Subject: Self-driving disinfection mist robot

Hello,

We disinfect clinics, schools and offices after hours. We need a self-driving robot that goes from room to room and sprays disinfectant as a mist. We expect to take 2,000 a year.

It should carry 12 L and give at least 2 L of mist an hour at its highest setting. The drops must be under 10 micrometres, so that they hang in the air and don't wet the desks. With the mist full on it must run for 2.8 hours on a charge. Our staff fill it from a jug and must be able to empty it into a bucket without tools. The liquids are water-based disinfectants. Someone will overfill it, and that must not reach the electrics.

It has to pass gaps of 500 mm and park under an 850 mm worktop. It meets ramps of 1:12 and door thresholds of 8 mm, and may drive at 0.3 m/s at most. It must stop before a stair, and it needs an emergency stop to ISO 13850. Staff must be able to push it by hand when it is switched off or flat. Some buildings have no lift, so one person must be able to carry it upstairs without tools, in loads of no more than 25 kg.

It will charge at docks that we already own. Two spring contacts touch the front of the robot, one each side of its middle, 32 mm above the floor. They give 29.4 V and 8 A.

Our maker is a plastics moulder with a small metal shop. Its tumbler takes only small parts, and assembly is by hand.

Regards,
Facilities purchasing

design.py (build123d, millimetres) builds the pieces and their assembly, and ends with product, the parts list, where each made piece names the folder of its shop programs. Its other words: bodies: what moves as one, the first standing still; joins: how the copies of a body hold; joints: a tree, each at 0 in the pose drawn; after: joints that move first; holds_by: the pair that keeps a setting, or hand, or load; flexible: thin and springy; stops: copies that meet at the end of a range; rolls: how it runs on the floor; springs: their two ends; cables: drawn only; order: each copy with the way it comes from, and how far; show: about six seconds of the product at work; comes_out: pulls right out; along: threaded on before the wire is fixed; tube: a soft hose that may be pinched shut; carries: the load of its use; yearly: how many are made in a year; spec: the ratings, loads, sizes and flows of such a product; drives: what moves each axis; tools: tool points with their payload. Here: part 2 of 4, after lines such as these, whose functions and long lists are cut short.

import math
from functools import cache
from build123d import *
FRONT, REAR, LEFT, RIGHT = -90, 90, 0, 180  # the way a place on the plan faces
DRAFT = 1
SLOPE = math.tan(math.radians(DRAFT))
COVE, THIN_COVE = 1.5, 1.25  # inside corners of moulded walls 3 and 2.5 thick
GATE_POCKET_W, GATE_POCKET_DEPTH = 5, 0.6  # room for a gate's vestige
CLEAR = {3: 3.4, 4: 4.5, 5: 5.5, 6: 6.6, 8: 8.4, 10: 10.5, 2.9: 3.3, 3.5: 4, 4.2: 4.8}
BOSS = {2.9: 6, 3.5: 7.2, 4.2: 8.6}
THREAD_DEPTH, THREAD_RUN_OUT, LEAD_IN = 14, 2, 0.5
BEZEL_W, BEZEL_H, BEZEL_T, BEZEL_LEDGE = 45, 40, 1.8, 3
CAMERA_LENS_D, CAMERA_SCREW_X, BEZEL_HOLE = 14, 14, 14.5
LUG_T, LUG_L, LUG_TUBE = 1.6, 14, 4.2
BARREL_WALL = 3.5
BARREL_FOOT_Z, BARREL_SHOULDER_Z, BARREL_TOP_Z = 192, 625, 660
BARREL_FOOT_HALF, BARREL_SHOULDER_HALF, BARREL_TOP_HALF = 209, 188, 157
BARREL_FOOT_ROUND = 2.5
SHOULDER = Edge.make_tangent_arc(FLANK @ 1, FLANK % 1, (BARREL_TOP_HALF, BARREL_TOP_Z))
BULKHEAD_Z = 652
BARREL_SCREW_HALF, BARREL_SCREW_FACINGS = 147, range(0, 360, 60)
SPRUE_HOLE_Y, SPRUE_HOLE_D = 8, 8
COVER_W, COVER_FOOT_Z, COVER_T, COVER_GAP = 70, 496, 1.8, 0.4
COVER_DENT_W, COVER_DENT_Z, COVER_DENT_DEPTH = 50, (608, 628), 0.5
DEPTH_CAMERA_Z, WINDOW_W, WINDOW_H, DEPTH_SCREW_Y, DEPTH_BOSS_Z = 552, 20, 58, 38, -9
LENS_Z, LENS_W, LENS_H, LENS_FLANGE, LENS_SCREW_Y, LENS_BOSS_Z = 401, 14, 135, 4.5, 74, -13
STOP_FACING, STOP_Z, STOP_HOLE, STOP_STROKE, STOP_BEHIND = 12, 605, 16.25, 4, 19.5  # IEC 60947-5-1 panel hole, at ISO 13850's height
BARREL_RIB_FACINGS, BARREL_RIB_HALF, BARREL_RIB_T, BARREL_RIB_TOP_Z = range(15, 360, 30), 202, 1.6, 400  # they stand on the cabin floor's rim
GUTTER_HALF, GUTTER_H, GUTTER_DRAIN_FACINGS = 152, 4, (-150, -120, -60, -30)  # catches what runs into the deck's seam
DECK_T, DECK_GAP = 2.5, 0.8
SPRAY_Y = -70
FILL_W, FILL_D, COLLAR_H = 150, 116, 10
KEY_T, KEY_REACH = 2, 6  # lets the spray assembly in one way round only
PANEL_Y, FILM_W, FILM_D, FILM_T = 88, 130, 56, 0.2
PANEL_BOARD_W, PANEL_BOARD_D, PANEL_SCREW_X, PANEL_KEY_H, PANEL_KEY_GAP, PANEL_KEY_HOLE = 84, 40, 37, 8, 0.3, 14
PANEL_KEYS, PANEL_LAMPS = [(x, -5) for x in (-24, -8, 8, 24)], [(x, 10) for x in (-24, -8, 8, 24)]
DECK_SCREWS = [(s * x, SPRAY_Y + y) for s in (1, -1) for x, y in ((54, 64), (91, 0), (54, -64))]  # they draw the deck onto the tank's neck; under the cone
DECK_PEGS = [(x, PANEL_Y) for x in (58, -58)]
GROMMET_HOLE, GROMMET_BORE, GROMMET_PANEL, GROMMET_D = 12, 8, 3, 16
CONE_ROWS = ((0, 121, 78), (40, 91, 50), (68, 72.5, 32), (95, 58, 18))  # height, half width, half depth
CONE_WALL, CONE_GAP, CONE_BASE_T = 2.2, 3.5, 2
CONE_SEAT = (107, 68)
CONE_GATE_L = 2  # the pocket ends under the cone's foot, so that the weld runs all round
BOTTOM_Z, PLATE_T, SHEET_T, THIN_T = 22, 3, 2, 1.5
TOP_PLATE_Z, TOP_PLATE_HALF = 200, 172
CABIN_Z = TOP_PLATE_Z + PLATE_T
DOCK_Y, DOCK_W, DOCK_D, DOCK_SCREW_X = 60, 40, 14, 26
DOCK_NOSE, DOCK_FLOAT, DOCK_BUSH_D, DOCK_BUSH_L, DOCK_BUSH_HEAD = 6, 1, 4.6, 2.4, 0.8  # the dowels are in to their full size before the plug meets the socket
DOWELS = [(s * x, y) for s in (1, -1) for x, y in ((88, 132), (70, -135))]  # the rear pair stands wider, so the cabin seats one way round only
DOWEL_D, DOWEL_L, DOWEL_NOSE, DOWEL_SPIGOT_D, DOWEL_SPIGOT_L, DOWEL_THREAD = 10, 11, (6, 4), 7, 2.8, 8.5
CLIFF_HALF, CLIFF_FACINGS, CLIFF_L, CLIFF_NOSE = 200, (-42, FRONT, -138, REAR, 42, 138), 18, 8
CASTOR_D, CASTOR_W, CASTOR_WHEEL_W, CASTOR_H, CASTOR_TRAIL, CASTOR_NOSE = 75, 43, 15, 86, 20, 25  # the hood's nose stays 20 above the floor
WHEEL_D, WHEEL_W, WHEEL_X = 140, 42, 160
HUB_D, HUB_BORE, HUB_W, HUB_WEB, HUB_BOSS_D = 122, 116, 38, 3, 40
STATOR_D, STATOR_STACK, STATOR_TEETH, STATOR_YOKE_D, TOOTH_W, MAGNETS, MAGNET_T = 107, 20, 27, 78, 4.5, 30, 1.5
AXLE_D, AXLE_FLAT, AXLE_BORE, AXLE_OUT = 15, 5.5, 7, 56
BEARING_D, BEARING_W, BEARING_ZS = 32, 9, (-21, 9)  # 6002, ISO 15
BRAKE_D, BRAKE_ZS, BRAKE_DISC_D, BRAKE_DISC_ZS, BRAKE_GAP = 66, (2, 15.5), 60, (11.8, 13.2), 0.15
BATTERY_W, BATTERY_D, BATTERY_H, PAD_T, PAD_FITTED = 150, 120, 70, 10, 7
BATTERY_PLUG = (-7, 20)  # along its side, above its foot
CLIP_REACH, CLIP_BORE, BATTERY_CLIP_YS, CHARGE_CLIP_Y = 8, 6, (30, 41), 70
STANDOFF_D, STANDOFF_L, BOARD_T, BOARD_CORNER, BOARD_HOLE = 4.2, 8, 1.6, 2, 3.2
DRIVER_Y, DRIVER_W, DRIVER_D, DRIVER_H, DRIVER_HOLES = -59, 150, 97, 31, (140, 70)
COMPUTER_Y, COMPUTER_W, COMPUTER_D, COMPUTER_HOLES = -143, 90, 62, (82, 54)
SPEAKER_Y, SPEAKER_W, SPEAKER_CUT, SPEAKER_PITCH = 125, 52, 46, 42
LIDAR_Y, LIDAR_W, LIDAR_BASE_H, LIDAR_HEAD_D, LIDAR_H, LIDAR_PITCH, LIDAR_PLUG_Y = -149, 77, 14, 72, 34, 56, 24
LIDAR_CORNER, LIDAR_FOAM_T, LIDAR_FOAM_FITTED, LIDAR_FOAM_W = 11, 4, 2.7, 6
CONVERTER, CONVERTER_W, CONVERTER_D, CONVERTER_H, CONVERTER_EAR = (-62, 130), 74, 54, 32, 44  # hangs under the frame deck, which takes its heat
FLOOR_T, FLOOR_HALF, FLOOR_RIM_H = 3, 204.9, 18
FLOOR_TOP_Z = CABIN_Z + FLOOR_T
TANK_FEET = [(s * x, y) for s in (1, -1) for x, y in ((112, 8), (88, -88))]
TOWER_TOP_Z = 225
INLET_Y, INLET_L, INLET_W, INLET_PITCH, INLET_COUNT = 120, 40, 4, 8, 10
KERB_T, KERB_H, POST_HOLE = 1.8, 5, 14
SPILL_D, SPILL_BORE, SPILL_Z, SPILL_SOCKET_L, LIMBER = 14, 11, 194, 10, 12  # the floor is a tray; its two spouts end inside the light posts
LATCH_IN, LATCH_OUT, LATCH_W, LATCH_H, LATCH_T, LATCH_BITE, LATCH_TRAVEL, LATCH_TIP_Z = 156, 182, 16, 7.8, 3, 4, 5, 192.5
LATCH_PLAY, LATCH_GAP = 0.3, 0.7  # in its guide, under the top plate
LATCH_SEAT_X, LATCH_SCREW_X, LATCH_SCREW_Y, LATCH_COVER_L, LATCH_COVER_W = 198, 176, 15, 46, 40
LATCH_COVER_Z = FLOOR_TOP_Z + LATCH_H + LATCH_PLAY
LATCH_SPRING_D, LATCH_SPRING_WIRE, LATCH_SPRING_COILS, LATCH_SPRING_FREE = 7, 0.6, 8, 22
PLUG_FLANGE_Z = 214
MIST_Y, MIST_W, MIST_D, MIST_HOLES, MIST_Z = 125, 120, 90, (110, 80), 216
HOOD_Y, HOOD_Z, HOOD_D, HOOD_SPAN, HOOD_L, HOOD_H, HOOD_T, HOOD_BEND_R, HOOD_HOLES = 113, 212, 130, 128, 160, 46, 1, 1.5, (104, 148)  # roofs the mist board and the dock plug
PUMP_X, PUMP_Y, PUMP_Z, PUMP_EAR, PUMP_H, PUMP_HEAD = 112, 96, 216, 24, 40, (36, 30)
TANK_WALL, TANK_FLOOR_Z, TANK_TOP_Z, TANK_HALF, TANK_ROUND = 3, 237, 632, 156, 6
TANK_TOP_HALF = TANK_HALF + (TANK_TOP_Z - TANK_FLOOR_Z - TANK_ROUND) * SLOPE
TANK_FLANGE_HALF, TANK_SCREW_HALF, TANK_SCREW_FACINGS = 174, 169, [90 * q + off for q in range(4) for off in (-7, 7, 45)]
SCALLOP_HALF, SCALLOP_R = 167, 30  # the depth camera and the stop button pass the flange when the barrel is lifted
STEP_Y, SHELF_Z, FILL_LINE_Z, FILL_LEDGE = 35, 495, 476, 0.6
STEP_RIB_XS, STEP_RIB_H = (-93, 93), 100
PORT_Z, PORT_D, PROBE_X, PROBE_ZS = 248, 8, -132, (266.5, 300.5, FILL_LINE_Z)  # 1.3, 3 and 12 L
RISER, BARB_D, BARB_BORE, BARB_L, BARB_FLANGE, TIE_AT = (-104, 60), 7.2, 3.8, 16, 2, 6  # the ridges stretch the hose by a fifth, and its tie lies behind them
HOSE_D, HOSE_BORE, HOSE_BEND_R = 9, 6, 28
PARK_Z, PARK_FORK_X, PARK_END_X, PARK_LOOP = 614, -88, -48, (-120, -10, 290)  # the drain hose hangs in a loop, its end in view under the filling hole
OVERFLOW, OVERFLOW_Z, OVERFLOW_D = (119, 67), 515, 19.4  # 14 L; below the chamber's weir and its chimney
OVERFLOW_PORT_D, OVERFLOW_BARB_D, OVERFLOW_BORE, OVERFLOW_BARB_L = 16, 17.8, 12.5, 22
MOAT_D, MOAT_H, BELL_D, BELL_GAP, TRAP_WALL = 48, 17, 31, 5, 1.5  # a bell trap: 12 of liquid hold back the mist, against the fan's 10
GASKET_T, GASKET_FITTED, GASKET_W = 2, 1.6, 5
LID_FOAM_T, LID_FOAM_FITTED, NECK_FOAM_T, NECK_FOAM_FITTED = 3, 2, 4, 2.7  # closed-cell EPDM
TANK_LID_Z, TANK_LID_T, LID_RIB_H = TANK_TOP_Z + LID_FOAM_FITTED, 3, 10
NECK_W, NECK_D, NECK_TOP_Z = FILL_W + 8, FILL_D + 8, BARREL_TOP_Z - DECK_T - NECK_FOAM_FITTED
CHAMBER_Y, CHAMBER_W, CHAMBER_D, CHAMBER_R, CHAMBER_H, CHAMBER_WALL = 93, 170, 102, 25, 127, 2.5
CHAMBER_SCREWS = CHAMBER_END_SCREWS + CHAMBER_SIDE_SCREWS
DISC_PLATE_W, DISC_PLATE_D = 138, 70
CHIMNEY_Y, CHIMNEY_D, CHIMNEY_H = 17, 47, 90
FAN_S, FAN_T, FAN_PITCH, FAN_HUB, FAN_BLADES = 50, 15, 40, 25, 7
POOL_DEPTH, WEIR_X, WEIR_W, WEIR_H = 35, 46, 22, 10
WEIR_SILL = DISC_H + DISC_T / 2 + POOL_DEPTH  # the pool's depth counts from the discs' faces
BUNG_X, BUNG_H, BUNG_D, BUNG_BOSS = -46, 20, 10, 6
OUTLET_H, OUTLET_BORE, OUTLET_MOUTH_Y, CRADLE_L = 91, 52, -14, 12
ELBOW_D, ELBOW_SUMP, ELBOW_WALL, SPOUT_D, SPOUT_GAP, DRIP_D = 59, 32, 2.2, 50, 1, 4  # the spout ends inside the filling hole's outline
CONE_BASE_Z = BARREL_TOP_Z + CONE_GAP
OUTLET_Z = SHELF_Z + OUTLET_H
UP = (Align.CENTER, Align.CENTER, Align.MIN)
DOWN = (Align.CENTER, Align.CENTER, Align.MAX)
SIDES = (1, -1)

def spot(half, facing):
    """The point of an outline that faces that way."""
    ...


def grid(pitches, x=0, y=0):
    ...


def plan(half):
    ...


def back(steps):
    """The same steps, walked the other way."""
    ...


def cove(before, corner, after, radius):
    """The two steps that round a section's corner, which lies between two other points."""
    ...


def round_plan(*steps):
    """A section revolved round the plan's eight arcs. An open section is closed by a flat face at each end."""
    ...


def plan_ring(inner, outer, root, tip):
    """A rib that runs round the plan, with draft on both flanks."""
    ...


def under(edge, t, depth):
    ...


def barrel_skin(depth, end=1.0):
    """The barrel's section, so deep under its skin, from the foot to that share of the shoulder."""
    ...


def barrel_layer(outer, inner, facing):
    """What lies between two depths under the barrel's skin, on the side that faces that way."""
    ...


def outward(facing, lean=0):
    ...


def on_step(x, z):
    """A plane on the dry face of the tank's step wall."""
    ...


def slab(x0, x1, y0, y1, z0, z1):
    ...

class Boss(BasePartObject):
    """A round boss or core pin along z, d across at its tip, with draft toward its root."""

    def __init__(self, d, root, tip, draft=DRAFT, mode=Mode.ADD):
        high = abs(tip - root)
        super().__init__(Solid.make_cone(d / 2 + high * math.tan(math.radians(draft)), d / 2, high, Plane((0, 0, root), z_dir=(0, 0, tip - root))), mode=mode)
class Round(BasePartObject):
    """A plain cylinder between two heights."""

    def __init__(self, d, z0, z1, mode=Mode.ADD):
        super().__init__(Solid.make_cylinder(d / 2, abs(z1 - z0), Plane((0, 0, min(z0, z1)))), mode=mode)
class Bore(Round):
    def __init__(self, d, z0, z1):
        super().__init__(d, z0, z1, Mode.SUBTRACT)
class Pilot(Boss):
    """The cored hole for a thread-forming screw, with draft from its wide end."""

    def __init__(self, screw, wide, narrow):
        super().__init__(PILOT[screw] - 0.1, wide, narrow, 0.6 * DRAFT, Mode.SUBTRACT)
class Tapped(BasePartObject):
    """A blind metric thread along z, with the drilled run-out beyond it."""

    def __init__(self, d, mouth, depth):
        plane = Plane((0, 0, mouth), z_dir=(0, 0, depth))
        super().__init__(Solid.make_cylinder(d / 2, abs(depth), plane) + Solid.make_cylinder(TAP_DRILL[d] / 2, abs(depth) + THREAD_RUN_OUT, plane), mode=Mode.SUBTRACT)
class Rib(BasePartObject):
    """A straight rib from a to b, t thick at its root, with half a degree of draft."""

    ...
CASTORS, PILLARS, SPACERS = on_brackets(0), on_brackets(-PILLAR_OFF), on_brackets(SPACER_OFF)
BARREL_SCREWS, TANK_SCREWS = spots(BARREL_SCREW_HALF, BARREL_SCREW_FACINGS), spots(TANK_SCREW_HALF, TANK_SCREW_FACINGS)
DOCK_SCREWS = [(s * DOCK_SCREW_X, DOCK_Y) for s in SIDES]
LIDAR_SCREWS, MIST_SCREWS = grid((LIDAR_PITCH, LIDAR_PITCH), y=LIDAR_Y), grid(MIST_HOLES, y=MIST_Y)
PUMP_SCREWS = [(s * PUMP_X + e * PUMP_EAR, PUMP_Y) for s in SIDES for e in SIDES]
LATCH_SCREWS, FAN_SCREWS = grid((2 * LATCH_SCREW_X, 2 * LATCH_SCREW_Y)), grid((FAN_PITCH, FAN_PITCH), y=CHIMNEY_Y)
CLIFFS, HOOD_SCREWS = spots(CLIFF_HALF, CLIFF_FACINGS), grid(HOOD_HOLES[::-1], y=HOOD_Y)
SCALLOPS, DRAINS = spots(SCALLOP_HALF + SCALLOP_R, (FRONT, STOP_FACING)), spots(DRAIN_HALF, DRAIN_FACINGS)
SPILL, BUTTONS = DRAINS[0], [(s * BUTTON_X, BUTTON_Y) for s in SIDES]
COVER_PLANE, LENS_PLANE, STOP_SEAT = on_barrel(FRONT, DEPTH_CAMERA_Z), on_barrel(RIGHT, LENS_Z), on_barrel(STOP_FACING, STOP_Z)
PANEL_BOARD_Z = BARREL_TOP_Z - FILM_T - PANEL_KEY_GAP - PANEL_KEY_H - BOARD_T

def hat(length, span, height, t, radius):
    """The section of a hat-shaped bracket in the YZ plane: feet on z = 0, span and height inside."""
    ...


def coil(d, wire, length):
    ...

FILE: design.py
@cache
def make_motor_stator():
    with BuildPart() as stator:
        with BuildSketch():
            Circle(STATOR_YOKE_D / 2)
            with PolarLocations((STATOR_YOKE_D + STATOR_D) / 4 - 1, STATOR_TEETH):
                Rectangle((STATOR_D - STATOR_YOKE_D) / 2, TOOTH_W)
            with PolarLocations(STATOR_D / 2 - 1.1, STATOR_TEETH):
                Rectangle(1.8, 2 * TOOTH_W)
            Circle(STATOR_YOKE_D / 2 - 5, mode=Mode.SUBTRACT)
        extrude(amount=STATOR_STACK / 2, both=True)
        Round(STATOR_YOKE_D - 10, -1, 2)
        Round(AXLE_D + 7, -1, 6)
        Bore(AXLE_D, -1, 6)
    return stator.part


def make_motor_windings():
    root, length = STATOR_YOKE_D / 2 + 0.2, 11.5
    with BuildPart() as one_coil:
        with BuildSketch(Plane.YZ.offset(root)):
            RectangleRounded(TOOTH_W + 4.2, STATOR_STACK + 6, 3)
            Rectangle(TOOTH_W, STATOR_STACK, mode=Mode.SUBTRACT)
        extrude(amount=length)
    with BuildPart() as windings:
        Round(2 * root + 8, -STATOR_STACK / 2 - 4, -STATOR_STACK / 2 - 2)  # the links from coil to coil
        Bore(2 * root + 2, -STATOR_STACK, 0)
        with PolarLocations(0, STATOR_TEETH):
            add(one_coil.part)
    return windings.part


def make_motor_encoder():
    """The board with the Hall sensors and the encoder's reader."""
    with BuildPart() as board:
        Round(STATOR_YOKE_D - 12, -2.6, -1)
        Bore(AXLE_D + 12, -3, 0)
        with Locations((HUB_BOSS_D / 2 + 3, 0, -2.6)):
            Box(6, 10, 6.5, align=DOWN)
    return board.part


def make_motor_code_ring():
    with BuildPart() as ring:
        Round(HUB_BOSS_D + 12, BEARING_ZS[0] + BEARING_W - 1, BEARING_ZS[0] + BEARING_W + 2)
        Bore(HUB_BOSS_D, -HUB_W, 0)
    return ring.part


def make_motor_magnets():
    """The magnets, and behind them the steel ring that carries their flux."""
    with BuildPart() as magnets:
        with BuildSketch():
            Circle(HUB_BORE / 2)
            Circle(STATOR_D / 2 + 0.5, mode=Mode.SUBTRACT)
            with PolarLocations(STATOR_D / 2 + 0.5, MAGNETS):
                Rectangle(2 * MAGNET_T, 1, mode=Mode.SUBTRACT)
        extrude(amount=STATOR_STACK / 2, both=True)
    return magnets.part


def make_motor_brake():
    """Coil, sprung armature and pressure plate, on the stator's web."""
    with BuildPart() as brake:
        Round(BRAKE_D, *BRAKE_ZS)
        Bore(AXLE_D + 9, *BRAKE_ZS)
        Bore(HUB_BOSS_D + 2, BEARING_ZS[1] - 2, BRAKE_ZS[1])
        Bore(BRAKE_DISC_D + 2, BRAKE_DISC_ZS[0] - BRAKE_GAP, BRAKE_DISC_ZS[1] + BRAKE_GAP)
    return brake.part


def make_motor_brake_disc():
    with BuildPart() as disc:
        Round(BRAKE_DISC_D, *BRAKE_DISC_ZS)
        Bore(HUB_BOSS_D, *BRAKE_DISC_ZS)
    return disc.part


def make_motor_hub():
    with BuildPart() as hub:
        Round(HUB_D, HUB_WEB - HUB_W / 2, HUB_W / 2)
        Bore(HUB_BORE, -HUB_W, HUB_W / 2 - HUB_WEB)
        Round(HUB_BOSS_D, BEARING_ZS[1] - 1, WHEEL_W / 2)
        Bore(BEARING_D, 0, BEARING_ZS[1] + BEARING_W)
        Bore(BEARING_D - 5, 0, BEARING_ZS[1] + BEARING_W + 1)
    return hub.part


def make_motor_cover():
    with BuildPart() as cover:
        Round(HUB_D, -HUB_W / 2, HUB_WEB - HUB_W / 2)
        Round(HUB_BOSS_D, BEARING_ZS[0], BEARING_ZS[0] + BEARING_W + 2)
        Bore(BEARING_D, BEARING_ZS[0], BEARING_ZS[0] + BEARING_W)
        Bore(BEARING_D - 5, -HUB_W, 0)
        with PolarLocations(HUB_D / 2 - 4, 6):  # heads of the cover's screws
            Round(5.5, -HUB_W / 2 - 1.8, -HUB_W / 2)
    return cover.part


def make_motor_tyre():
    with BuildPart() as tyre:
        Round(WHEEL_D, -WHEEL_W / 2, WHEEL_W / 2)
        fillet(tyre.edges().filter_by(GeomType.CIRCLE), 6)
        Bore(HUB_D, -WHEEL_W, WHEEL_W)
        with Locations((0, 0, -7), (0, 0, 7)):
            Torus(WHEEL_D / 2, 1.5, mode=Mode.SUBTRACT)
    return tyre.part


def make_motor_bearing_inner():
    with BuildPart() as ring:
        Round((AXLE_D + BEARING_D) / 2 - 0.2, 0, BEARING_W)
        Bore(AXLE_D, 0, BEARING_W)
    return ring.part


def make_motor_bearing_outer():
    with BuildPart() as ring:
        Round(BEARING_D, 0, BEARING_W)
        Bore((AXLE_D + BEARING_D) / 2, 0, BEARING_W)
    return ring.part


# Twin-wheel castor, a bought unit: the collar seats on z = 0 and the wheels trail toward +x

CASTOR_AXLE = Location((CASTOR_TRAIL, 0, CASTOR_D / 2 - CASTOR_H), (90, 0, 0))
CASTOR_GAP = CASTOR_W - 2 * CASTOR_WHEEL_W


def make_castor_stem():
    with BuildPart() as stem:
        Round(10, 0, 15)
        chamfer(stem.edges().sort_by(Axis.Z)[-1], 1)
        with BuildSketch():
            RegularPolygon(8, 6, major_radius=False)
        extrude(amount=-3)
        Round(8, -25.5, 0)
    return stem.part


def make_castor_hood():
    with BuildPart() as hood:
        with BuildSketch(Plane(CASTOR_AXLE)):
            Circle(CASTOR_D / 2 + 3)
            Rectangle(3 * CASTOR_D, 3 * CASTOR_D, rotation=CASTOR_NOSE, align=(Align.CENTER, Align.MAX), mode=Mode.SUBTRACT)
        extrude(amount=CASTOR_W / 2 - 0.5, both=True)
        Round(CASTOR_GAP + 3, -3.2 - CASTOR_D / 2, -3.2)
        with Locations(CASTOR_AXLE):
            Cylinder(CASTOR_D * 0.3, CASTOR_GAP)
            for s in SIDES:
                Bore(CASTOR_D + 2, s * CASTOR_GAP / 2, s * CASTOR_W / 2)
            Cylinder(3, CASTOR_W - 8)
        Bore(8.2, -25.7, 0)
    return hood.part


def castor_wheel(s):
    with BuildPart() as wheel:
        with Locations(CASTOR_AXLE):
            Round(CASTOR_D, s * (CASTOR_GAP / 2 + 0.3), s * CASTOR_W / 2)
            fillet(wheel.edges().filter_by(GeomType.CIRCLE), 2.5)
            Bore(CASTOR_D * 0.72, s * (CASTOR_W / 2 - 1.5), s * CASTOR_W / 2)
            Round(CASTOR_D * 0.24, s * (CASTOR_W / 2 - 3), s * CASTOR_W / 2)
            Bore(6.2, 0, s * (CASTOR_W / 2 - 3.9))
    return wheel.part


def make_castor_left_wheel():
    return castor_wheel(-1)


def make_castor_right_wheel():
    return castor_wheel(1)


# Bought electrics of the chassis

def make_battery():
    with BuildPart() as battery:
        Box(BATTERY_W, BATTERY_D, BATTERY_H, align=UP)
        fillet(battery.edges().filter_by(Axis.Z), 9)
        with Locations((-BATTERY_W / 2, *BATTERY_PLUG)):  # XT60 socket
            Box(4, 16, 8.2, mode=Mode.SUBTRACT)
    return battery.part


def make_wheel_driver():
    with BuildPart() as driver:
        Box(DRIVER_W, DRIVER_D, 3, align=UP)
        Box(DRIVER_W - 22, DRIVER_D - 4, DRIVER_H, align=UP)
        with Locations((0, 0, DRIVER_H)), GridLocations(8, 0, 13, 1):  # cooling fins
            Box(5, DRIVER_D, 5, align=DOWN, mode=Mode.SUBTRACT)
        with Locations(*[(s * (DRIVER_W / 2 - 8), y, 18) for s in SIDES for y in (-14, 14)]):  # keyed sockets
            Box(6, 22, 10)
        with Locations(*grid(DRIVER_HOLES)):
            Bore(CLEAR[4], 0, 3)
    return driver.part


def make_mist_converter():
    """Its base lies on z = 0, the potted case below."""
    with BuildPart() as converter:
        with BuildSketch():
            SlotCenterToCenter(2 * CONVERTER_EAR, 12)
            with GridLocations(2 * CONVERTER_EAR, 0, 2, 1):
                Circle(CLEAR[4] / 2, mode=Mode.SUBTRACT)
        extrude(amount=-3)
        with BuildSketch():
            RectangleRounded(CONVERTER_W, CONVERTER_D, 4)
        extrude(amount=-CONVERTER_H)
        with Locations((0, 0, -CONVERTER_H)), GridLocations(7, 0, 9, 1):  # cooling fins
            Box(4, CONVERTER_D, 8, align=UP, mode=Mode.SUBTRACT)
    return converter.part


def make_computer():
    with BuildPart() as computer:
        with BuildSketch():
            RectangleRounded(COMPUTER_W, COMPUTER_D, 3)
            with Locations(*grid(COMPUTER_HOLES)):
                Circle(CLEAR[3] / 2, mode=Mode.SUBTRACT)
        extrude(amount=BOARD_T)
        Box(44, 40, 14, align=UP)  # heat sink
        with Locations((0, 0, 14)), GridLocations(5, 0, 8, 1):
            Box(3, 40, 9, align=DOWN, mode=Mode.SUBTRACT)
        with Locations(*[(s * (COMPUTER_W / 2 - 8), y) for s in SIDES for y in (-10, 10)]):  # stacked sockets
            Box(16, 15, 17, align=UP)
    return computer.part


def make_speaker():
    """Its face lies on z = 0, the magnet above."""
    with BuildPart() as speaker:
        with BuildSketch():
            RectangleRounded(SPEAKER_W, SPEAKER_W, 5)
            with Locations(*grid((SPEAKER_PITCH, SPEAKER_PITCH))):
                Circle(CLEAR[3] / 2, mode=Mode.SUBTRACT)
        extrude(amount=2)
        Cone(SPEAKER_CUT / 2, 16, 18, align=UP)
        Round(40, 18, 32)
        Cone(SPEAKER_CUT / 2 - 2, 8, 12, align=UP, mode=Mode.SUBTRACT)
    return speaker.part


def make_lidar_base():
    with BuildPart() as base:
        with BuildSketch():
            RectangleRounded(LIDAR_W, LIDAR_W, LIDAR_CORNER)
        extrude(amount=LIDAR_BASE_H)
        chamfer(base.edges().group_by(Axis.Z)[-1], 1.5)
        Round(20, LIDAR_BASE_H, LIDAR_BASE_H + 6)
        with Locations(*grid((LIDAR_PITCH, LIDAR_PITCH))):
            Bore(3, 0, 6)
    return base.part


def make_lidar_head():
    with BuildPart() as head:
        Round(LIDAR_HEAD_D, LIDAR_BASE_H + 0.4, LIDAR_H)
        fillet(head.edges().sort_by(Axis.Z)[-1], 3)
        Bore(20.2, LIDAR_BASE_H, LIDAR_BASE_H + 6.1)
        with Locations(*[Location((s * 9, -LIDAR_HEAD_D / 2, LIDAR_BASE_H + 9), (90, 0, 0)) for s in SIDES]):  # sender and receiver
            Cylinder(5, 10, mode=Mode.SUBTRACT)
    return head.part


def make_base_camera():
    """In its bezel's coordinates."""
    with BuildPart() as camera:
        with BuildSketch(Plane.XY.offset(-9)):
            RectangleRounded(36, 31, 2)
            with GridLocations(2 * CAMERA_SCREW_X, 0, 2, 1):
                Circle(CLEAR[2.9] / 2, mode=Mode.SUBTRACT)
        extrude(amount=-BOARD_T)
        with Locations((0, 0, -9)):
            Box(16, 16, 5, align=UP)
        Round(CAMERA_LENS_D, -9, BEZEL_T)
        Bore(CAMERA_LENS_D / 2, BEZEL_T - 0.8, BEZEL_T)
        with Locations((-9, 13), (0, 13), (9, 13), (-5, -13), (5, -13)):
            Round(2.8, -9, BEZEL_T - 0.6)
    return camera.part


def make_dock_socket():
    """The top plate's underside lies on z = 0; the flange floats on two bushes."""
    with BuildPart() as socket:
        with BuildSketch(Plane.XY.offset(-DOCK_BUSH_L)):
            SlotOverall(2 * DOCK_SCREW_X + 12, DOCK_D + 4)
            with GridLocations(2 * DOCK_SCREW_X, 0, 2, 1):
                Circle(DOCK_BUSH_D / 2 + DOCK_FLOAT, mode=Mode.SUBTRACT)
        extrude(amount=DOCK_BUSH_L - 0.2)
        with BuildSketch(Plane.XY.offset(PLATE_T)):
            RectangleRounded(DOCK_W, DOCK_D, 2)
        extrude(amount=-19)
        with BuildSketch(Plane.XY.offset(PLATE_T)):
            RectangleRounded(DOCK_W - 4, DOCK_D - 4, 1)
        extrude(amount=-DOCK_NOSE - 1, mode=Mode.SUBTRACT)
        chamfer(socket.faces().sort_by(Axis.Z)[-1].inner_wires()[0].edges(), 0.8)
    return socket.part


def make_socket_bush():
    with BuildPart() as bush:
        Round(DOCK_BUSH_D, -DOCK_BUSH_L, 0)
        Round(9, -DOCK_BUSH_L - DOCK_BUSH_HEAD, -DOCK_BUSH_L)
        Bore(3.2, -DOCK_BUSH_L - DOCK_BUSH_HEAD, 0)
    return bush.part


def make_cliff_sensor():
    """The hexagon seats on z = 0 and it looks toward -z. Only the nose passes the plate and the nut; lead and plug stay above."""
    with BuildPart() as sensor:
        Round(8, -CLIFF_NOSE, CLIFF_L)
        chamfer(sensor.edges().sort_by(Axis.Z)[0], LEAD_IN)
        with BuildSketch():
            RegularPolygon(6, 6, major_radius=False)
        extrude(amount=4)
        Bore(6, -CLIFF_NOSE, 0.5 - CLIFF_NOSE)
    return sensor.part


def make_ring_terminal():
    """The palm lies on z = 0, the tube points to +x."""
    with BuildPart() as lug:
        with BuildSketch():
            Circle(4)
            with Locations((2, 0)):
                Rectangle(4.2, 8)
            Circle(2.15, mode=Mode.SUBTRACT)
        extrude(amount=LUG_T)
        for x, w, h, r in ((4, 8, LUG_T, 0.32), (7, LUG_TUBE, LUG_TUBE, LUG_TUBE / 2 - 0.02)):
            with BuildSketch(Plane.YZ.offset(x)), Locations((0, h / 2)):
                RectangleRounded(w, h, r)
        loft()
        with Locations(Location((0, 0, LUG_TUBE / 2), (0, 90, 0))):
            Round(LUG_TUBE, 7, LUG_L)
            Bore(2.6, 7, LUG_L)
        with Locations((8.3, 0)):  # to see that the wire is home
            Bore(1.6, LUG_TUBE / 2, LUG_TUBE)
    return lug.part


def make_cable_clip():
    """It grips a sheet that lies on z = 0 and ends at x = 0; its tie holds an upright cable."""
    with BuildPart() as clip:
        add(slab(-6, CLIP_REACH - CLIP_BORE / 2, -5, 5, -2, SHEET_T + 2))
        add(slab(-6, 0, -5, 5, 0, SHEET_T), mode=Mode.SUBTRACT)
        with Locations((CLIP_REACH, 0)):
            Round(CLIP_BORE + 2.4, -2, 1)
            Bore(CLIP_BORE + 0.2, -2, SHEET_T + 2)
    return clip.part


def make_push_button_body():
    tabs = [(-4, 0), (0, 0), (4, 0)]
    with BuildPart() as body:
        Round(18, 0, 2)
        chamfer(body.edges().sort_by(Axis.Z)[-1], 0.8)
        Round(16, -15, 0)
        Round(14, -26, -15)
        with Locations(*[(x, y, -26) for x, y in tabs]):
            Box(0.5, 2.8, 7, align=DOWN)
        with Locations(*[Location((x, y, -31), (0, 90, 0)) for x, y in tabs]):
            Bore(1.2, -0.5, 0.5)
        Bore(12.2, -3.1, 2)
    return body.part


def make_push_button_cap():
    with BuildPart() as cap:
        Round(12, -0.5, 2.3)
        fillet(cap.edges().sort_by(Axis.Z)[-1], 0.25)
    return cap.part


def make_push_button_nut():
    """Drawn for a 2 mm panel."""
    with BuildPart() as nut:
        with BuildSketch(Plane.XY.offset(-2)):
            RegularPolygon(9, 6, major_radius=False)
            Circle(8.04, mode=Mode.SUBTRACT)
        extrude(amount=-3)
    return nut.part


# Cabin skin

def camera_opening():
    with BuildPart() as opening:
        with BuildSketch(COVER_PLANE.offset(-8)):
            RectangleRounded(32, 2 * DEPTH_SCREW_Y + 14, 6)
        extrude(amount=120, dir=outward(FRONT))
    return opening.part


def lens_opening():
    with BuildPart() as opening:
        with BuildSketch(Pos(6, 0, 0) * LENS_PLANE.offset(-BARREL_WALL / 2).location):
            SlotOverall(LENS_H + 0.5, LENS_W + 0.4, rotation=90)
        extrude(amount=120, dir=outward(RIGHT))
    return opening.part


def cover_zone(gap=0):
    """What the camera cover takes of the barrel's front; its sides have draft."""
    with BuildPart() as zone:
        with BuildSketch(Plane.XZ), Locations((0, COVER_FOOT_Z + gap)):
            Trapezoid(COVER_W - 2 * gap - 2, 200, 90 + 0.6 * DRAFT, align=(Align.CENTER, Align.MIN))
        extrude(amount=250)
    return zone.part


def barrel_rib(facing):
    """From the cabin floor's rim upward, until it runs out in the wall; it widens by its draft."""
    foot_z = CABIN_Z + FLOOR_RIM_H
    lean = (BARREL_RIB_TOP_Z - foot_z) * SLOPE / 2
    with BuildPart() as rib:
        for z, half, depth, t in ((foot_z, BARREL_RIB_HALF, 4, BARREL_RIB_T), (BARREL_RIB_TOP_Z, BARREL_RIB_HALF - lean, 1, BARREL_RIB_T + 2 * lean)):
            with BuildSketch(Plane(spot(half, facing) + Vector(0, 0, z), x_dir=outward(facing))):
                Rectangle(depth, t, align=(Align.MIN, Align.CENTER))
        loft(ruled=True)
    return rib.part

def make_barrel(drilled=True):
    under_z = BULKHEAD_Z - BARREL_WALL
    outer, inner = barrel_skin(0), barrel_skin(BARREL_WALL, 0.9)
    inset = BARREL_FOOT_ROUND * (1 - math.sqrt(0.5))
    foot = [(inner[0][0], BARREL_FOOT_Z), (BARREL_FOOT_HALF - BARREL_FOOT_ROUND, BARREL_FOOT_Z), (BARREL_FOOT_HALF - inset, BARREL_FOOT_Z + inset, *outer[0])]
    with BuildPart() as barrel:
        add(round_plan((inner[-1][2] - 0.2, under_z), *back(inner), *foot, *outer[1:], (BARREL_TOP_HALF - 0.2, BULKHEAD_Z)))
        with BuildSketch(Plane.XY.offset(under_z)):  # the bulkhead lets the tank's neck and the panel board through
            with Locations((0, SPRAY_Y)):
                SlotOverall(NECK_W + 8, NECK_D + 8)
            with Locations((0, PANEL_Y)):
                RectangleRounded(PANEL_BOARD_W + 4, PANEL_BOARD_D + 4, 4)
            with Locations(*BARREL_SCREWS, *DECK_SCREWS):
                Circle(CLEAR[3.5] / 2)
            with Locations(*[Location(spot(GUTTER_HALF + 2.8, facing), facing + 90) for facing in GUTTER_DRAIN_FACINGS]):  # the gutter drains outside the tank
                SlotOverall(14, 3.2)
        extrude(amount=BARREL_WALL, taper=DRAFT, mode=Mode.SUBTRACT)
        add(plan_ring(GUTTER_HALF - KERB_T / 2, GUTTER_HALF + KERB_T / 2, BULKHEAD_Z, BULKHEAD_Z + GUTTER_H))
        add([barrel_rib(facing) for facing in BARREL_RIB_FACINGS])
        with Locations(*DECK_PEGS):  # seats of the deck's grommets
            Boss(GROMMET_HOLE, under_z, BULKHEAD_Z, mode=Mode.SUBTRACT)
            Boss(GROMMET_D + 2, BULKHEAD_Z, under_z + GROMMET_PANEL, mode=Mode.SUBTRACT)
        if drilled:
            with Locations((0, SPRUE_HOLE_Y)):
                Bore(SPRUE_HOLE_D, under_z, BULKHEAD_Z)
            with Locations(STOP_SEAT):
                Bore(STOP_HOLE, -BARREL_WALL - 1, 1)
        add(barrel_layer(-1, COVER_T, FRONT) & cover_zone(), mode=Mode.SUBTRACT)
        add(slab(-COVER_W, COVER_W, -BARREL_TOP_HALF, -BARREL_TOP_HALF + 4, under(SHOULDER, 1, COVER_T)[1], 700) & cover_zone(), mode=Mode.SUBTRACT)
        add([camera_opening(), lens_opening()], mode=Mode.SUBTRACT)
    return barrel.part


def make_camera_cover():
    """Origin in the middle of its window, z outward."""
    here = COVER_PLANE.location.inverse()
    with BuildPart() as cover:
        add(here * (barrel_layer(0, COVER_T, FRONT) & cover_zone(COVER_GAP)))
        add((here * barrel_layer(-1, COVER_DENT_DEPTH, FRONT)) & slab(-COVER_DENT_W / 2, COVER_DENT_W / 2, *(z - DEPTH_CAMERA_Z for z in COVER_DENT_Z), -20, 20), mode=Mode.SUBTRACT)
        with Locations(*[(0, s * DEPTH_SCREW_Y) for s in SIDES]):
            Boss(BOSS[2.9], -1, DEPTH_BOSS_Z)
            Pilot(2.9, DEPTH_BOSS_Z, -1.6)
        with BuildSketch():
            SlotOverall(WINDOW_H + 0.4, WINDOW_W + 0.4, rotation=90)
        extrude(amount=3, both=True, mode=Mode.SUBTRACT)
    return cover.part


def make_level_lens():
    """Origin in the middle of its face, z outward."""
    here = LENS_PLANE.location.inverse()
    with BuildPart() as flange:
        with BuildSketch():
            SlotOverall(2 * LENS_SCREW_Y + 12, LENS_W + 2 * LENS_FLANGE, rotation=90)
        extrude(amount=-10)
        add(here * barrel_layer(BARREL_WALL, BARREL_WALL + 2, RIGHT), mode=Mode.INTERSECT)
    with BuildPart() as lens:
        with BuildSketch(Plane.XY.offset(-BARREL_WALL - 1.5)):
            SlotOverall(LENS_H, LENS_W, rotation=90)
        extrude(amount=BARREL_WALL + 1.5, taper=DRAFT)
        add(flange.part)
        with BuildSketch(Plane.XY.offset(-8)):
            SlotOverall(LENS_H - 4, LENS_W - 4, rotation=90)
        extrude(amount=6, taper=DRAFT, mode=Mode.SUBTRACT)
        with Locations(*[(0, s * LENS_SCREW_Y) for s in SIDES]):
            Boss(BOSS[2.9], -BARREL_WALL - 1.5, LENS_BOSS_Z)
            Pilot(2.9, LENS_BOSS_Z, -BARREL_WALL - 1.5)
    return lens.part


def make_top_deck():
    under_z, half = BARREL_TOP_Z - DECK_T, BARREL_TOP_HALF - DECK_GAP
    with BuildPart() as deck:
        brink = (half - 1.6, BULKHEAD_Z)
        add(round_plan((half, BARREL_TOP_Z), (half + 0.15, BULKHEAD_Z), brink, *cove(brink, (half - 1.7, under_z), (0, under_z), THIN_COVE)))
        with BuildSketch(Plane.XY.offset(under_z)):  # collar that leads the liquid into the tank's neck
            with Locations((0, SPRAY_Y)):
                SlotOverall(FILL_W + 4.4, FILL_D + 4.4)
        extrude(amount=-COLLAR_H, taper=DRAFT)
        fillet(deck.edges(Select.LAST).group_by(Axis.Z)[-1], THIN_COVE)
        with BuildSketch(Plane.XY.offset(BARREL_TOP_Z)):
            with Locations((0, SPRAY_Y)):
                SlotOverall(FILL_W, FILL_D)
        extrude(amount=-DECK_T - COLLAR_H, taper=DRAFT, mode=Mode.SUBTRACT)
        Rib((0, SPRAY_Y - FILL_D / 2 - 1), (0, SPRAY_Y - FILL_D / 2 + KEY_REACH), KEY_T, under_z - COLLAR_H, BARREL_TOP_Z - 0.5)
        with Locations(*DECK_SCREWS):  # sunk screws, reached when the cone is lifted out
            Boss(10.6, under_z, BULKHEAD_Z)
            Boss(7, BARREL_TOP_Z, BULKHEAD_Z + 2, mode=Mode.SUBTRACT)
            Bore(CLEAR[2.9], BULKHEAD_Z, BARREL_TOP_Z)
        with Locations(*DECK_PEGS):  # hollow pegs that grip in grommets hold the rear down
            peg_z = BULKHEAD_Z - BARREL_WALL - 4
            Boss(GROMMET_BORE + 0.6, under_z, peg_z)
            Boss(GROMMET_BORE - 2.8, peg_z, under_z, DRAFT / 2, mode=Mode.SUBTRACT)
        with Locations((0, PANEL_Y)):
            with Locations(*[(s * PANEL_SCREW_X, 0) for s in SIDES]):
                Boss(BOSS[2.9], under_z, PANEL_BOARD_Z + BOARD_T)
                Pilot(2.9, PANEL_BOARD_Z + BOARD_T, BARREL_TOP_Z - 1.6)
            with Locations(*PANEL_KEYS):
                Bore(PANEL_KEY_HOLE, under_z, BARREL_TOP_Z)
            with Locations(*PANEL_LAMPS):
                Bore(3, under_z, BARREL_TOP_Z)
        with BuildSketch(Plane.XY.offset(BARREL_TOP_Z)):
            with Locations((0, PANEL_Y)):
                RectangleRounded(FILM_W + 0.6, FILM_D + 0.6, 12.3)
        extrude(amount=-FILM_T, mode=Mode.SUBTRACT)
    return deck.part


def make_panel_film():
    with BuildPart() as film:
        with BuildSketch():
            RectangleRounded(FILM_W, FILM_D, 12)
        extrude(amount=FILM_T)
    return film.part


# Spray assembly

def cone_body(depth, past=0):
    """The cone, so deep under its skin; past runs it on beyond both ends."""
    rows = [(z, a - depth * 1.18, b - depth * 1.18) for z, a, b in CONE_ROWS]
    for end, near in ((0, 1), (-1, -2)):
        share = past / abs(rows[end][0] - rows[near][0])
        rows[end] = tuple(u + (u - v) * share for u, v in zip(rows[end], rows[near]))
    return Solid.make_loft([Wire.make_ellipse(a, b, Plane.XY.offset(z)) for z, a, b in rows])


def make_cone():
    with BuildPart() as cone:
        add(cone_body(0))
        fillet(cone.edges().sort_by(Axis.Z)[-1], 1.5)
        add(cone_body(CONE_WALL, 1), mode=Mode.SUBTRACT)
    return cone.part


def oval(a, b, root, tip, grow=-1):
    """An oval pad, a and b at its root, with draft."""
    lean = grow * abs(tip - root) * SLOPE
    return Solid.make_loft([Wire.make_ellipse(a, b, Plane.XY.offset(root)), Wire.make_ellipse(a + lean, b + lean, Plane.XY.offset(tip))], ruled=True)


def make_cone_base():
    """The plate's underside lies on z = 0."""
    _, a, b = CONE_ROWS[0]
    elbow_top = ELBOW_D + 2 * (ELBOW_SUMP + CONE_BASE_Z - OUTLET_Z) * SLOPE / 2
    with BuildPart() as base:
        add(oval(a - 0.5, b - 0.5, CONE_BASE_T, 0))
        add(oval(a - 4.1, b - 4.1, CONE_BASE_T, CONE_BASE_T + 1.5))  # locates the cone
        add(oval(a - 5.6, b - 5.6, CONE_BASE_T, CONE_BASE_T + 1.5, 1), mode=Mode.SUBTRACT)
        with Locations(*[(s * a, 0, CONE_BASE_T) for s in SIDES]):  # pockets under the cone's gate, whichever way round it stands
            Box(2 * CONE_GATE_L, GATE_POCKET_W, GATE_POCKET_DEPTH, align=DOWN, mode=Mode.SUBTRACT)
        add(oval(*CONE_SEAT, 0, -CONE_GAP))
        add(oval(CONE_SEAT[0] - 1.6, CONE_SEAT[1] - 1.6, 0, -CONE_GAP, 1), mode=Mode.SUBTRACT)
        with BuildSketch():  # collar in the filling hole
            SlotOverall(FILL_W - 1.4, FILL_D - 1.4)
        extrude(amount=-CONE_GAP - 8, taper=DRAFT)
        with BuildSketch(Plane.XY.offset(-CONE_GAP - 8)):
            SlotOverall(FILL_W - 4.6, FILL_D - 4.6)
        extrude(amount=CONE_GAP + 8, taper=DRAFT, mode=Mode.SUBTRACT)
        with BuildSketch(Plane.XZ.offset(FILL_D / 2)), Locations((0, -CONE_GAP - 8)):  # flared slot for the deck's key
            Trapezoid(KEY_T + 7, 9, 72, align=(Align.CENTER, Align.MIN))
        extrude(amount=-4, mode=Mode.SUBTRACT)
        Boss(elbow_top + 3.4, 0, -8)  # socket for the elbow
        Boss(elbow_top + 0.1, -8, 0, mode=Mode.SUBTRACT)
        Bore(elbow_top - 2 * ELBOW_WALL, 0, CONE_BASE_T)
    return base.part


ELBOW_TOP, SPOUT_L = CONE_BASE_Z - OUTLET_Z, OUTLET_MOUTH_Y - SPOUT_GAP - SPRAY_Y


def elbow_riser(depth, past=0):
    with BuildPart() as riser:
        Boss(ELBOW_D - 2 * depth, ELBOW_TOP + past, depth - ELBOW_SUMP, DRAFT / 2)
        fillet(riser.edges().sort_by(Axis.Z)[0], 6 - depth)
    return riser.part


def elbow_spout(depth, past=0):
    with BuildPart() as spout:
        with Locations(Location((0, 0, 0), (-90, 0, 0))):
            Boss(SPOUT_D - 2 * depth, SPOUT_L + past, 0, DRAFT / 2)
    return spout.part


def make_elbow():
    """Origin where its two axes meet; the spout points to +y."""
    with BuildPart() as elbow:
        add([elbow_riser(0), elbow_spout(0)])
        add([elbow_riser(ELBOW_WALL, 1), elbow_spout(ELBOW_WALL, 1)], mode=Mode.SUBTRACT)
        Bore(DRIP_D, -ELBOW_SUMP, 0)  # condensate drips back into the tank
    return elbow.part


# Cabin floor and latches

def make_cabin_floor():
    rim_z, rib_z = CABIN_Z + FLOOR_RIM_H, FLOOR_TOP_Z + 8
    guide_y = LATCH_W / 2 + LATCH_PLAY + 1
    with BuildPart() as floor:
        brink = (FLOOR_HALF - 2.6, rim_z)
        add(round_plan((FLOOR_HALF, CABIN_Z), (FLOOR_HALF - 0.35, rim_z), brink, *cove(brink, (FLOOR_HALF - 2.9, FLOOR_TOP_Z), (0, FLOOR_TOP_Z), COVE)))
        for turn in (0, 180):  # latch guides
            with Locations(Location((0, 0, 0), (0, 0, turn))):
                for s in SIDES:
                    Rib((LATCH_IN - 2, s * guide_y), (LATCH_SEAT_X + 5, s * guide_y), 2, FLOOR_TOP_Z, LATCH_COVER_Z)
                    Rib((LATCH_SEAT_X - 8, s * (LATCH_SPRING_D / 2 + 1.1)), (LATCH_SEAT_X + 1, s * (LATCH_SPRING_D / 2 + 1.1)), 1.6, FLOOR_TOP_Z, LATCH_COVER_Z)
                for x in (LATCH_IN - 1, LATCH_SEAT_X + 1):
                    Rib((x, -guide_y), (x, guide_y), 2, FLOOR_TOP_Z, LATCH_COVER_Z)
        for y in (-160, -123, -45, 32):
            reach = math.sqrt((FLOOR_HALF - 6) ** 2 - y * y)
            for s in SIDES:  # leaks pass between the halves
                Rib((s * LIMBER / 2, y), (s * reach, y), 1.8, FLOOR_TOP_Z, rib_z)
        with Locations(*TANK_FEET):  # hollow towers, each with a cup for a foot of the tank
            Boss(22, FLOOR_TOP_Z, TOWER_TOP_Z, 3)
        fillet(floor.edges(Select.LAST).filter_by(GeomType.CIRCLE).group_by(Axis.Z)[0], COVE)
        with Locations(*TANK_FEET):
            Boss(17, CABIN_Z, TOWER_TOP_Z - FLOOR_T, 3, mode=Mode.SUBTRACT)
            Boss(BOSS[4.2] + 4.4, TOWER_TOP_Z, TOWER_TOP_Z + 3)
            Boss(BOSS[4.2] + 0.5, TOWER_TOP_Z + 3, TOWER_TOP_Z, 8, mode=Mode.SUBTRACT)
            Bore(CLEAR[4.2], CABIN_Z, TOWER_TOP_Z)
        with BuildSketch(Plane.XY.offset(FLOOR_TOP_Z)):  # kerbs keep leaks from the openings over the chassis
            with Locations((0, DOCK_Y)):
                RectangleRounded(DOCK_W + 7, DOCK_D + 1 + 2 * KERB_T, 2 + KERB_T)
            with Locations((0, INLET_Y)):
                RectangleRounded(INLET_COUNT * INLET_PITCH + 2 + 2 * KERB_T, INLET_L + 4 + 2 * KERB_T, 3 + KERB_T)
            with Locations(*PILLARS):
                Circle(POST_HOLE / 2 + KERB_T)
        extrude(amount=KERB_H, taper=DRAFT)
        with BuildSketch(Plane.XY.offset(FLOOR_TOP_Z)), Locations((0, INLET_Y)):
            RectangleRounded(INLET_COUNT * INLET_PITCH + 2, INLET_L + 4, 3)
        extrude(amount=KERB_H, taper=-DRAFT, mode=Mode.SUBTRACT)
        with BuildSketch(Plane.XY.offset(CABIN_Z)):
            with Locations((0, DOCK_Y)):
                RectangleRounded(DOCK_W + 1, DOCK_D + 1, 2)
            with Locations(*PILLARS):
                Circle(POST_HOLE / 2)
        extrude(amount=FLOOR_T + KERB_H, taper=-DRAFT, mode=Mode.SUBTRACT)
        with Locations(SPILL):  # socket for the overflow's hose tail
            Boss(OVERFLOW_PORT_D + 4.6, FLOOR_TOP_Z, FLOOR_TOP_Z + SPILL_SOCKET_L)
            Boss(OVERFLOW_PORT_D + 0.1, FLOOR_TOP_Z + SPILL_SOCKET_L, FLOOR_TOP_Z, mode=Mode.SUBTRACT)
        with Locations(*DRAINS):  # spouts for the overflow and for leaks
            Boss(SPILL_D, CABIN_Z, SPILL_Z, DRAFT / 2)
            Boss(SPILL_BORE, SPILL_Z, CABIN_Z, DRAFT / 2, mode=Mode.SUBTRACT)
            Bore(SPILL_BORE, CABIN_Z, FLOOR_TOP_Z)
        for screw, top, places in ((2.9, LATCH_COVER_Z, LATCH_SCREWS), (2.9, PLUG_FLANGE_Z, DOCK_SCREWS), (2.9, MIST_Z, MIST_SCREWS), (2.9, HOOD_Z, HOOD_SCREWS), (3.5, PUMP_Z, PUMP_SCREWS)):
            with Locations(*places):
                Boss(BOSS[screw], FLOOR_TOP_Z, top)
                Pilot(screw, top, CABIN_Z)
        with BuildSketch(Plane.XY.offset(CABIN_Z)):
            with Locations((0, INLET_Y)), GridLocations(INLET_PITCH, 0, INLET_COUNT, 1):  # air inlet
                SlotOverall(INLET_L, INLET_W, rotation=90)
            slot_in, slot_out = TOP_PLATE_HALF - LATCH_BITE, TOP_PLATE_HALF + 2 * LATCH_PLAY + LATCH_T + LATCH_TRAVEL
            with GridLocations(slot_in + slot_out, 0, 2, 1):
                Rectangle(slot_out - slot_in, LATCH_W + 2 * LATCH_PLAY)
            with Locations(*DOWELS):
                Circle(DOWEL_SPIGOT_D / 2 + 0.1)
        extrude(amount=FLOOR_T, mode=Mode.SUBTRACT)
    return floor.part


def make_drip_hood():
    """Its feet lie on z = 0; the tunnel runs along x."""
    with BuildPart() as hood:
        extrude(hat(HOOD_L, HOOD_SPAN, HOOD_H, HOOD_T, HOOD_BEND_R), amount=HOOD_D / 2, both=True)
        with Locations(*grid(HOOD_HOLES)):
            Bore(CLEAR[3], 0, HOOD_T)
    return hood.part


def make_dowel():
    """Its shoulder lies on z = 0, the tapered nose below."""
    nose_d, nose_l = DOWEL_NOSE
    with BuildPart() as dowel:
        with BuildSketch(Plane.XZ):
            Polygon((0, 0), (0, -DOWEL_L), (nose_d / 2, -DOWEL_L), (DOWEL_D / 2, nose_l - DOWEL_L), (DOWEL_D / 2, 0), align=None)
        revolve(axis=Axis.Z)
        Round(DOWEL_SPIGOT_D, 0, DOWEL_SPIGOT_L)
        chamfer(dowel.edges().sort_by(Axis.Z)[-1], 0.2)
        Tapped(4, DOWEL_SPIGOT_L, -DOWEL_THREAD)
    return dowel.part


def make_latch():
    """x counts from the top plate's edge, z from the cabin floor's top."""
    inner, outer, stem = LATCH_IN - TOP_PLATE_HALF, LATCH_OUT - TOP_PLATE_HALF, 2 * LATCH_PLAY
    hook, tip, low = TOP_PLATE_Z - LATCH_GAP - FLOOR_TOP_Z, LATCH_TIP_Z - FLOOR_TOP_Z, LATCH_PLAY / 2
    with BuildPart() as latch:
        with BuildSketch(Plane.XZ):
            Polygon((inner, low), (stem, low), (stem, hook), (stem - LATCH_BITE, hook), (stem - LATCH_BITE, hook - 1), (stem + 1, tip), (stem + LATCH_T, tip), (stem + LATCH_T, low), (outer, low),
                    (outer, LATCH_H), (outer - LATCH_T, LATCH_H), (outer - LATCH_T, LATCH_T), (inner + LATCH_T, LATCH_T), (inner + LATCH_T, LATCH_H), (inner, LATCH_H), align=None)
        extrude(amount=LATCH_W / 2, both=True)
        with Locations(Location((outer, 0, LATCH_H / 2), (0, 90, 0))):  # peg for the spring
            Round(LATCH_SPRING_D - 2 * LATCH_SPRING_WIRE - 0.8, 0, 2.5)
    return latch.part


def make_latch_spring():
    return coil(LATCH_SPRING_D, LATCH_SPRING_WIRE, LATCH_SEAT_X - LATCH_OUT)


def make_latch_cover():
    with BuildPart() as cover:
        with BuildSketch():
            RectangleRounded(LATCH_COVER_L, LATCH_COVER_W, 4)
            with GridLocations(0, 2 * LATCH_SCREW_Y, 1, 2):
                Circle(CLEAR[3] / 2, mode=Mode.SUBTRACT)
        extrude(amount=THIN_T)
    return cover.part


# Tank

def tank_body(depth, top=TANK_TOP_Z):
    """The tank's tub less the dry bay at its rear, so deep under its outer face."""
    r, centre = TANK_ROUND - depth, (TANK_HALF - TANK_ROUND, TANK_FLOOR_Z + TANK_ROUND)
    shelf_z = SHELF_Z - TANK_WALL + depth
    with BuildPart() as body:
        add(round_plan((centre[0], centre[1] - r), (centre[0] + r / math.sqrt(2), centre[1] - r / math.sqrt(2), centre[0] + r, centre[1]), (TANK_TOP_HALF - depth + (top - TANK_TOP_Z) * SLOPE, top)))
        with BuildSketch(Plane.YZ) as bay:
            step = lambda z: (STEP_Y - depth + (z - TANK_FLOOR_Z) * SLOPE, z)
            Polygon(step(TANK_FLOOR_Z - 10), (200, TANK_FLOOR_Z - 10), (200, shelf_z), step(shelf_z), align=None)
            fillet(bay.vertices().group_by(Axis.Y)[-1].sort_by(Axis.X)[0], 1 + depth)
        extrude(amount=200, both=True, mode=Mode.SUBTRACT)
    return body.part


def round_disc_plate(gap):
    """The outline that lies so far outside the disc plate and its tab for the fan."""
    with BuildSketch() as outline:
        RectangleRounded(DISC_PLATE_W + 2 * gap, DISC_PLATE_D + 2 * gap, 8 + gap)
        with Locations((0, CHIMNEY_Y)):
            RectangleRounded(FAN_S + 2 + 2 * gap, FAN_S + 6 + 2 * gap, 4 + gap)
        fillet(outline.vertices().filter_by(lambda v: abs(v.X) < FAN_S and abs(v.Y - DISC_PLATE_D / 2 - gap) < 0.1), 3 - gap)
    return outline.sketch


def make_tank(drilled=True):
    flange_z, shelf_under, window = TANK_TOP_Z - TANK_WALL, SHELF_Z - TANK_WALL, round_disc_plate(1)
    with BuildPart() as tank:
        add(tank_body(0))
        add(round_plan((TANK_FLANGE_HALF - 0.05, flange_z), (TANK_FLANGE_HALF, TANK_TOP_Z)))
        with Locations(*SCALLOPS):
            Bore(2 * SCALLOP_R, flange_z, TANK_TOP_Z)
        for x in STEP_RIB_XS:  # gussets between the step wall and the shelf
            for z, root, depth in ((shelf_under - STEP_RIB_H, 1.35, 2), (shelf_under + 1, 3.45, 14)):
                with BuildSketch(Plane.XY.offset(z)), Locations((x, on_step(x, z).origin.Y - 1)):
                    Trapezoid(root, depth, 85, align=(Align.CENTER, Align.MIN))
            loft(ruled=True)
        add(tank_body(TANK_WALL, TANK_TOP_Z + 1), mode=Mode.SUBTRACT)
        with Locations(on_step(40, FILL_LINE_Z).offset(-TANK_WALL)):  # a ledge marks 12 L
            Box(110, SHELF_Z - FILL_LINE_Z + 1, 2 * FILL_LEDGE, align=(Align.CENTER, Align.MIN, Align.CENTER), mode=Mode.SUBTRACT)
        a, b, c, d = TANK_FEET
        for start, end in ((a, c), (b, d), (a, b), (c, d), ((0, a[1]), (0, -138)), ((-138, -40), (138, -40))):
            Rib(start, end, 1.8, TANK_FLOOR_Z, TOWER_TOP_Z + 4)
        with Locations(*TANK_FEET):
            Boss(BOSS[4.2], TANK_FLOOR_Z, TOWER_TOP_Z)
            Pilot(4.2, TOWER_TOP_Z, TANK_FLOOR_Z)
        with Locations(*TANK_SCREWS):
            Boss(BOSS[3.5], flange_z, flange_z - 8)
            Pilot(3.5, flange_z - 8, TANK_TOP_Z)
        with Locations(OVERFLOW):  # standpipe, in the moat of its trap
            Boss(MOAT_D, SHELF_Z, SHELF_Z + MOAT_H)
            Boss(MOAT_D - 2 * TRAP_WALL - 0.6, SHELF_Z + MOAT_H, SHELF_Z, mode=Mode.SUBTRACT)
            Boss(OVERFLOW_D, SHELF_Z, OVERFLOW_Z, DRAFT / 2)
            Boss(OVERFLOW_PORT_D, OVERFLOW_Z, SHELF_Z, DRAFT / 2, mode=Mode.SUBTRACT)
        with BuildSketch(Plane.XY.offset(shelf_under)):
            with Locations(RISER):
                Circle(PORT_D / 2)
            with Locations(OVERFLOW):
                Circle(OVERFLOW_PORT_D / 2)
            with Locations((0, CHAMBER_Y)):
                add(window)  # the disc plate comes out this way
                with Locations(*CHAMBER_SCREWS):
                    Circle(CLEAR[3.5] / 2)
        extrude(amount=TANK_WALL, mode=Mode.SUBTRACT)
        if drilled:
            with Locations(*[on_step(s * PUMP_X, PORT_Z) for s in SIDES]):
                Bore(PORT_D, -TANK_WALL - 0.5, 1)
            with Locations(*[on_step(PROBE_X, z) for z in PROBE_ZS]):
                Bore(CLEAR[8], -TANK_WALL - 0.5, 1)
    return tank.part


def make_tank_lid():
    top_z, mouth = TANK_LID_Z + TANK_LID_T, TANK_TOP_HALF - TANK_WALL
    with BuildPart() as lid:
        add(round_plan((TANK_FLANGE_HALF, TANK_LID_Z), (TANK_FLANGE_HALF - 0.1, top_z)))
        with Locations(*SCALLOPS):
            Bore(2 * SCALLOP_R, TANK_LID_Z, top_z)
        add(plan_ring(mouth - 2.3, mouth - 0.4, TANK_LID_Z, TANK_TOP_Z - 5))
        with Locations(*TANK_SCREWS):  # pads that set the gasket's squeeze
            Round(BOSS[3.5], TANK_TOP_Z, TANK_LID_Z)
            Bore(CLEAR[3.5], TANK_TOP_Z, top_z)
        add(plan_ring(BARREL_SCREW_HALF - 1, BARREL_SCREW_HALF + 1, top_z, top_z + LID_RIB_H))  # ties the barrel's bosses together
        with BuildSketch(Plane.XZ.offset(-BARREL_SCREW_HALF)), Locations((0, top_z + 2)):  # gap for the panel's wires
            Trapezoid(14, LID_RIB_H, 100, align=(Align.CENTER, Align.MIN))
        extrude(amount=4, both=True, mode=Mode.SUBTRACT)
        for screw, places in ((3.5, BARREL_SCREWS), (2.9, DECK_SCREWS)):  # the deck's bosses set the neck gasket's squeeze
            with Locations(*places):
                Boss(BOSS[screw], top_z, BULKHEAD_Z - BARREL_WALL)
                Pilot(screw, BULKHEAD_Z - BARREL_WALL, top_z)
        with BuildSketch(Plane.XY.offset(top_z)):
            with Locations((0, SPRAY_Y)):
                SlotOverall(NECK_W + 6, NECK_D + 6)
        extrude(amount=NECK_TOP_Z - top_z, taper=DRAFT)
        with BuildSketch(Plane.XY.offset(TANK_LID_Z)):
            with Locations((0, SPRAY_Y)):
                SlotOverall(NECK_W + 0.8, NECK_D + 0.8)
        extrude(amount=NECK_TOP_Z - TANK_LID_Z, taper=DRAFT, mode=Mode.SUBTRACT)
        with Locations(OVERFLOW):  # the trap's bell dips into the moat, which condensate and slosh keep full
            Boss(BELL_D, TANK_LID_Z, SHELF_Z + BELL_GAP, DRAFT / 2)
            Boss(BELL_D - 2 * TRAP_WALL - (TANK_LID_Z - SHELF_Z - BELL_GAP) * SLOPE, SHELF_Z + BELL_GAP, TANK_LID_Z, DRAFT / 2, mode=Mode.SUBTRACT)
        for s in SIDES:  # the fork in which the drain hose is parked
            y = SPRAY_Y + s * (HOSE_D / 2 + 0.7)
            Rib((PARK_FORK_X - 6, y), (PARK_FORK_X + 6, y), 2.2, TANK_LID_Z, PARK_Z - 8)
    return lid.part


def make_tank_gasket():
    with BuildPart() as gasket:
        with BuildSketch():
            add(plan(TANK_TOP_HALF - TANK_WALL + GASKET_W))
            add(plan(TANK_TOP_HALF - TANK_WALL), mode=Mode.SUBTRACT)
        extrude(amount=LID_FOAM_T)
    return gasket.part


def make_neck_gasket():
    with BuildPart() as gasket:
        with BuildSketch():
            SlotOverall(NECK_W - 1 + 2 * GASKET_W, NECK_D - 1 + 2 * GASKET_W)
            SlotOverall(NECK_W - 1, NECK_D - 1, mode=Mode.SUBTRACT)
        extrude(amount=NECK_FOAM_T)
    return gasket.part


# Atomizing chamber: its pieces have their origin on the tank's shelf, under the chamber's middle

CHAMBER_FRONT = Location((0, 0, 0), (90, 0, 0))  # x across, y up, z forward
OUTLET_REACH = CHAMBER_Y - OUTLET_MOUTH_Y + CRADLE_L


def chamber_body(depth, low, high):
    """The chamber's outside, so deep under it, between two heights."""
    depth -= low * SLOPE
    with BuildPart() as body:
        with BuildSketch(Plane.XY.offset(low)):
            RectangleRounded(CHAMBER_W - 2 * depth, CHAMBER_D - 2 * depth, CHAMBER_R - depth)
        extrude(amount=high - low, taper=-DRAFT)
    return body.part


def chamber_ports():
    """Mist outlet, weir and plug hole, as the front slide forms them."""
    inside = CHAMBER_D / 2 - CHAMBER_WALL - 2
    with BuildPart() as ports:
        with Locations(CHAMBER_FRONT):
            with Locations((0, OUTLET_H)):
                Boss(OUTLET_BORE, OUTLET_REACH + 1, inside, DRAFT / 2)
            with Locations((BUNG_X, BUNG_H)):
                Boss(BUNG_D, CHAMBER_D / 2 + BUNG_BOSS + 1, inside)
            with Locations((WEIR_X, WEIR_SILL + WEIR_H / 2, inside)):
                Box(WEIR_W, WEIR_H, 10, align=UP)
    return ports.part
